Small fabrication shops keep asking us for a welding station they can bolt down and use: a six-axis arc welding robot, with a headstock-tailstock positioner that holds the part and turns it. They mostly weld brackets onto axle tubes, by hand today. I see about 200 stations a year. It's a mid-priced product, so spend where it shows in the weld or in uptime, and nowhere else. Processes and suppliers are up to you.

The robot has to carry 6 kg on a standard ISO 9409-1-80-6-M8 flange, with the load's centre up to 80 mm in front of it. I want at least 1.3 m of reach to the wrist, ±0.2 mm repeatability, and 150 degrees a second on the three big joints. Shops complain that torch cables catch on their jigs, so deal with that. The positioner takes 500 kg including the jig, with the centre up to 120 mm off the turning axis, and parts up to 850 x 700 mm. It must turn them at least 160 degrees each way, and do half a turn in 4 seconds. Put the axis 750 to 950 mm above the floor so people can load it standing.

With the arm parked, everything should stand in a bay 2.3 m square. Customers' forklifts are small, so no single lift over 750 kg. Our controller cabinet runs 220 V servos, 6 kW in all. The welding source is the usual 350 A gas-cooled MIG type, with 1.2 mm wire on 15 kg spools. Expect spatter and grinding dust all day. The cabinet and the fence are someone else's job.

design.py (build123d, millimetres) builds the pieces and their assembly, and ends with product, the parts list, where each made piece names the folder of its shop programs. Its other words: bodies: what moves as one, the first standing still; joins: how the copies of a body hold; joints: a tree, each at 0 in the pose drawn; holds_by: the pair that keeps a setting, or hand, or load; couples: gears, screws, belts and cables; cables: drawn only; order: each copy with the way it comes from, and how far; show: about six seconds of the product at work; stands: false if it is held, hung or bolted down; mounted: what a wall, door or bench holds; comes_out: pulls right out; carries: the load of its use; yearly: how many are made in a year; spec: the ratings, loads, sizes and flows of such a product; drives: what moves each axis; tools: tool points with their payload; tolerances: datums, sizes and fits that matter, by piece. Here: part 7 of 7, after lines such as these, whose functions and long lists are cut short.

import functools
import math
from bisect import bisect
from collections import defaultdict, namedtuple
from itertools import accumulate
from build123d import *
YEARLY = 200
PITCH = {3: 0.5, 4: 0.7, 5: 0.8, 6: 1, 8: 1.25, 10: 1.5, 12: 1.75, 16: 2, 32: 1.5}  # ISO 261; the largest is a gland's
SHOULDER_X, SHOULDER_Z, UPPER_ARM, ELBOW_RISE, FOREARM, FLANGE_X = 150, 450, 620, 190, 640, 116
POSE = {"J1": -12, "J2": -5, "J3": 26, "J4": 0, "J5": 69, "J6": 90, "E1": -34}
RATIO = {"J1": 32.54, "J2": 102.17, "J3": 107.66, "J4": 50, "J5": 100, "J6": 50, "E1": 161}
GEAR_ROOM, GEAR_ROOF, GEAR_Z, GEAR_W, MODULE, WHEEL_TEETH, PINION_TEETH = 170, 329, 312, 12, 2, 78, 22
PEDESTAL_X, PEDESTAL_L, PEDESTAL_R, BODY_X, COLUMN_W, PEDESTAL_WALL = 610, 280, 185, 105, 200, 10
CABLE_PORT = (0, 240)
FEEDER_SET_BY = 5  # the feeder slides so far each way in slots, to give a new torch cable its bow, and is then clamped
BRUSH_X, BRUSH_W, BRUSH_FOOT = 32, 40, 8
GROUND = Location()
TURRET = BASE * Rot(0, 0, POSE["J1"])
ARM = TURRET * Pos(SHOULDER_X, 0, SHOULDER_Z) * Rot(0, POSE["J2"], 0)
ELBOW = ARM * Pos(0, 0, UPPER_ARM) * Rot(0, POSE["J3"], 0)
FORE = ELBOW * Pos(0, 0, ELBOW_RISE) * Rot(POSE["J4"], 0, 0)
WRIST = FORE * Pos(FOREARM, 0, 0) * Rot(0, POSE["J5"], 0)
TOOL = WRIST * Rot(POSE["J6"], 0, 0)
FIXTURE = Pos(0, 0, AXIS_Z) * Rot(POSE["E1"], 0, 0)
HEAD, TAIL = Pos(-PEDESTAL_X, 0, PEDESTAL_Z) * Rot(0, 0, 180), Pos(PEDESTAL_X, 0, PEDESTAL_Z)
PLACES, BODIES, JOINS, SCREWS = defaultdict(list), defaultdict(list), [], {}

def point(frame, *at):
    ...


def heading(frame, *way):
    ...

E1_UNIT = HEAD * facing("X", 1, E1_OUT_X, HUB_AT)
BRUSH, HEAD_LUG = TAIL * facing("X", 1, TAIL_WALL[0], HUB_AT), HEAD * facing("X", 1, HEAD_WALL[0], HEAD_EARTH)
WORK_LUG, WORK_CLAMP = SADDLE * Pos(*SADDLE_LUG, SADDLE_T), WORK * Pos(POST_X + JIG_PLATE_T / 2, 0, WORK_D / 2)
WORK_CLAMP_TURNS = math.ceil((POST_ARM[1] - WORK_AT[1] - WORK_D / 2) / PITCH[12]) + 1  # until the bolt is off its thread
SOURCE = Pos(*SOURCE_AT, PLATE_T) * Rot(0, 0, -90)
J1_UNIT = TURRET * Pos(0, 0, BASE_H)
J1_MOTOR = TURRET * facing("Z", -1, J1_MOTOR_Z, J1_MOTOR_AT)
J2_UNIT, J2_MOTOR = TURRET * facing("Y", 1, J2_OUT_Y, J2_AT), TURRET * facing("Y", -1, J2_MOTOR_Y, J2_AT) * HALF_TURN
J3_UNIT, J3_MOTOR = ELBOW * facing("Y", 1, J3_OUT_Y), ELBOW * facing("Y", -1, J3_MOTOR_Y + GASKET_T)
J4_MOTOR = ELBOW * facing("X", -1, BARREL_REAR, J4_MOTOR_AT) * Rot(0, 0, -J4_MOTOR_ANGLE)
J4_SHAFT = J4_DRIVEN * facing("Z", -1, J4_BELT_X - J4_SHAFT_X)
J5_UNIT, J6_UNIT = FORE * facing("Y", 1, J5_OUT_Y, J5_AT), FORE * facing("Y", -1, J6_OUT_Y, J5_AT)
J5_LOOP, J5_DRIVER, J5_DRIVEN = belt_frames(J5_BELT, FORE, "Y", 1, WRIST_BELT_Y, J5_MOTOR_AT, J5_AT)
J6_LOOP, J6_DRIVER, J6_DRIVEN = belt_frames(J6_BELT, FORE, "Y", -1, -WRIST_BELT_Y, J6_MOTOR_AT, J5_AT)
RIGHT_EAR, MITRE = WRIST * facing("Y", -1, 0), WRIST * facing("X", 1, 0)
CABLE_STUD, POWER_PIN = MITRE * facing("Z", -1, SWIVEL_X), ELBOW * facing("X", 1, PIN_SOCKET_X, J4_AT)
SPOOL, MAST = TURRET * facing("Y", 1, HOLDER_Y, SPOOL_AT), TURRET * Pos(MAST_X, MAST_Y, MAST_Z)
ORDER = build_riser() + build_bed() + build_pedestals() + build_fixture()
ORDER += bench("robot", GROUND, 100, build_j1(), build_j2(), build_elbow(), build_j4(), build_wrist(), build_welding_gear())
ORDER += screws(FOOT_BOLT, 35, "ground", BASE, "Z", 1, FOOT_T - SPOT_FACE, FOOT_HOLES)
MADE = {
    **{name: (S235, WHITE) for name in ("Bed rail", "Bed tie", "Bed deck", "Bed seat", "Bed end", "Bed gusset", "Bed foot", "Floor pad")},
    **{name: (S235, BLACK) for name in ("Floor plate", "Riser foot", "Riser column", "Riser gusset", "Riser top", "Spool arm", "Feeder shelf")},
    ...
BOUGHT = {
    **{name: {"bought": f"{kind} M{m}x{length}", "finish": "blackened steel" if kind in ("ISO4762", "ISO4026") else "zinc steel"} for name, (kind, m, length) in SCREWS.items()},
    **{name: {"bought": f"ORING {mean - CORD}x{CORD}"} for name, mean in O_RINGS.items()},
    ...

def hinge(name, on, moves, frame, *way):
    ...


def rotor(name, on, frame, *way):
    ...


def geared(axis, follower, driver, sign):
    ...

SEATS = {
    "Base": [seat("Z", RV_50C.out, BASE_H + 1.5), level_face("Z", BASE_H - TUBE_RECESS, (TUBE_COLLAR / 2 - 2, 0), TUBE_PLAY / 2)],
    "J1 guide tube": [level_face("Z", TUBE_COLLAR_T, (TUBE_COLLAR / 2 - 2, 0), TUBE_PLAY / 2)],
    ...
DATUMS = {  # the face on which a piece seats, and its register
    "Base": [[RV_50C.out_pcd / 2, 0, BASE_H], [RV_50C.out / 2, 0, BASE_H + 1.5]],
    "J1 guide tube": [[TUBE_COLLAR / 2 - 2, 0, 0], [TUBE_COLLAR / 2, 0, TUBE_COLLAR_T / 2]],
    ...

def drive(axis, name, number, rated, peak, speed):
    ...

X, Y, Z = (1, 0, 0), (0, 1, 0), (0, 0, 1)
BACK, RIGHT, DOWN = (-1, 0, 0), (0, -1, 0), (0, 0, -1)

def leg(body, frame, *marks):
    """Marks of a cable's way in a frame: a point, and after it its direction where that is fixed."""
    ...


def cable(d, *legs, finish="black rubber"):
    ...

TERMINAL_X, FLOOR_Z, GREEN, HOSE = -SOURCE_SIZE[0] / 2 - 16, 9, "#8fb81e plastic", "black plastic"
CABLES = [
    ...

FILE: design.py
    cable(16, leg("ground", BRUSH, (0, -84, BRUSH_X, RIGHT)), leg("ground", TAIL, (105, 0, 556), (211, -1, 484), (193, 1, 311), (PEDESTAL_L - 8, *CABLE_PORT, X), (PEDESTAL_L + 32, *CABLE_PORT, X), (408, 66, 90)),
          leg("ground", GROUND, (1060, 360, FLOOR_Z, Y), (1060, 1340, FLOOR_Z, Y), (965, 1490, 62)), leg("ground", SOURCE, (TERMINAL_X, 80, 90, X))),
]

SHOW = [{"move": {axis: round(angle - POSE[axis], 1) for axis, angle in zip(POSE, angles)}, "seconds": seconds} for *angles, seconds in (
    (-16, 1, 14, 0, 71, 90, -14, 0.5), (-13, -2.5, 23.6, 5, 48.9, 180, -14, 0.6), (-12.8, 5.8, 20.5, 5, 43.7, 179, -14, 0.5), (-12.4, 6, 20.1, 5, 44.3, 153, -14, 1), (-15.4, -5.7, 23.4, 5, 52.8, 150, -14, 0.4),
    (39, -24, -7, -60, 31, -30, -14, 1), (44, -24, -7, -60, 31, -30, -174, 1.2), (39, -14, -7, -20, 51, 295, 0, 1.2), (10.7, 21, -5.5, -8.6, 66.1, 295, 0, 0.7),
    (4.9, 25.6, -1.9, -6, 63.5, 283, 0, 0.5), (4.6, 30.2, -0.7, -5.3, 61.3, 277, 30, 1), (10, 25.2, -4.6, -6.9, 64.2, 293, 30, 0.4), (-16, 1, 14, 0, 71, 90, -14, 0.9), (*POSE.values(), 0.5))]

product = {
    "name": "Six-axis arc welding robot with headstock-tailstock positioner",
    "yearly": YEARLY,
    "pieces": {**{name: {"folder": name.lower().replace(" ", "_"), "material": material, "finish": finish} for name, (material, finish) in MADE.items()}, **BOUGHT},
    "bodies": dict(BODIES),
    "joins": JOINS,
    "joints": [
        hinge("J1", "ground", "turret", TURRET, 0, 0, 1), hinge("J2", "turret", "upper arm", ARM, 0, 1, 0), hinge("J3", "upper arm", "elbow", ELBOW, 0, 1, 0),
        hinge("J4", "elbow", "forearm", FORE, 1, 0, 0), hinge("J5", "forearm", "wrist", WRIST, 0, 1, 0), hinge("J6", "wrist", "tool", TOOL, 1, 0, 0),
        hinge("E1", "ground", "fixture", FIXTURE, 1, 0, 0),
        rotor("J1 input", "turret", J1_UNIT, 0, 0, 1), rotor("J1 rotor", "turret", J1_MOTOR, 0, 0, -1), rotor("J2 rotor", "turret", J2_UNIT, 0, 0, 1), rotor("J3 rotor", "elbow", J3_UNIT, 0, 0, 1),
        rotor("J4 input", "elbow", J4_SHAFT, 0, 0, 1), rotor("J4 rotor", "elbow", J4_MOTOR, 0, 0, -1), rotor("J5 input", "forearm", J5_UNIT, 0, 0, 1), rotor("J5 rotor", "forearm", J5_DRIVER, 0, 0, 1),
        rotor("J6 shaft", "wrist", RIGHT_EAR, 0, 0, -1), rotor("J6 input", "forearm", J6_UNIT, 0, 0, -1), rotor("J6 rotor", "forearm", J6_DRIVER, 0, 0, -1), rotor("E1 rotor", "ground", E1_UNIT, 0, 0, -1),
        {"name": "torch slide", "type": "slide", "on": "elbow", "moves": "feeder", "at": point(POWER_PIN, 0, 0, 0), "axis": heading(ELBOW, 1, 0, 0), "range": [-FEEDER_SET_BY, FEEDER_SET_BY],
         "holds_by": ["Insulating bush-1", "Feeder shelf-1"]},
        {**hinge("work clamp", "fixture", "work clamp", WORK_CLAMP, 0, 0, 1), "type": "screw", "pitch": PITCH[12], "range": [0, WORK_CLAMP_TURNS * 360], "comes_out": True, "holds_by": ["Bolt M12x100-1", "Jig post-1"]},
        {**rotor("spool", "turret", SPOOL, 0, 0, 1), "holds_by": ["Spool hub-1", "Spool holder-1"]},
    ],
    "couples": [
        geared("J1", "J1 input", "case", -1), geared("J2", "J2 rotor", "output", 1), geared("J3", "J3 rotor", "case", -1), geared("J5", "J5 input", "output", -1),
        {**geared("J4", "J4 input", "case", 1), "ratio": RATIO["J4"] + 1}, {**geared("J6", "J6 input", "output", -1), "drive": "J6 shaft spin"}, geared("E1", "E1 rotor", "output", 1),
        {"follows": "J1 rotor spin", "drive": "J1 input spin", "ratio": -WHEEL_TEETH / PINION_TEETH, "between": ["J1 pinion-1", "J1 centre gear-1"]},
        {"follows": "J4 rotor spin", "drive": "J4 input spin", "between": ["J4 motor pulley-1", "J4 pulley-1"], "belt": "J4 belt-1"},
        {"follows": "J5 rotor spin", "drive": "J5 input spin", "between": ["Wrist pulley 8-3", "Wrist pulley 8-1"], "belt": "J5 belt-1"},
        {"follows": "J6 shaft spin", "drive": "J6", "ratio": 1, "between": ["Mitre pinion-1", "Mitre ring gear-1"]},
        {"follows": "J6 rotor spin", "drive": "J6 input spin", "between": ["Wrist pulley 8-4", "Wrist pulley 8-2"], "belt": "J6 belt-1"},
    ],
    # Rated torque is the motor's through the gearing (80% of it for a cycloidal, 65 to 70% for a strain wave with its belt), or the reducer's where that is less; the arm's top speeds take its motors above their rated speed.
    "drives": [drive("J1", "J1 motor", 1, 440, 1200, 175), drive("J2", "Main motor", 2, 580, 1500, 175), drive("J3", "J3 motor", 1, 200, 600, 185), drive("J4", "J4 motor", 1, 65, 190, 330),
               drive("J5", "Wrist motor", 1, 16, 37, 360), {**drive("J6", "Wrist motor", 2, 11, 33, 600), "with": "J5"}, drive("E1", "Main motor", 1, 900, 2500, 60)],
    "tools": [{"on": "Tool flange-1", "at": point(TOOL, FLANGE_X, 0, 0), "payload_kg": 6}],
    "carries": [{"on": ["Frame deck-1"], "newtons": 4900}],  # 500 kg, with its centre within 120 mm of the axis
    "tolerances": {**{name: {"general": "ISO 2768-mK", "features": features, **({"datums": DATUMS[name]} if name in DATUMS else {})} for name, features in SEATS.items()},
                   "together": [["Base", "Riser top"], ["Drop bracket", "Frame pad"], ["Jig beam", "Frame deck"]]},
    "cables": CABLES,
    "order": ORDER,
    "show": SHOW,
    "stands": False,
    "mounted": ["Floor plate-1", *(f"Floor pad-{k}" for k in range(1, 5))],  # by eight M20 and four M16 floor anchors, which are left out
    "spec": {"grams": 1130000, "volts": 220, "watts": 6000},  # the mass is an estimate: arm 150 kg, welding gear 80, positioner 560, riser and floor plate 340
}
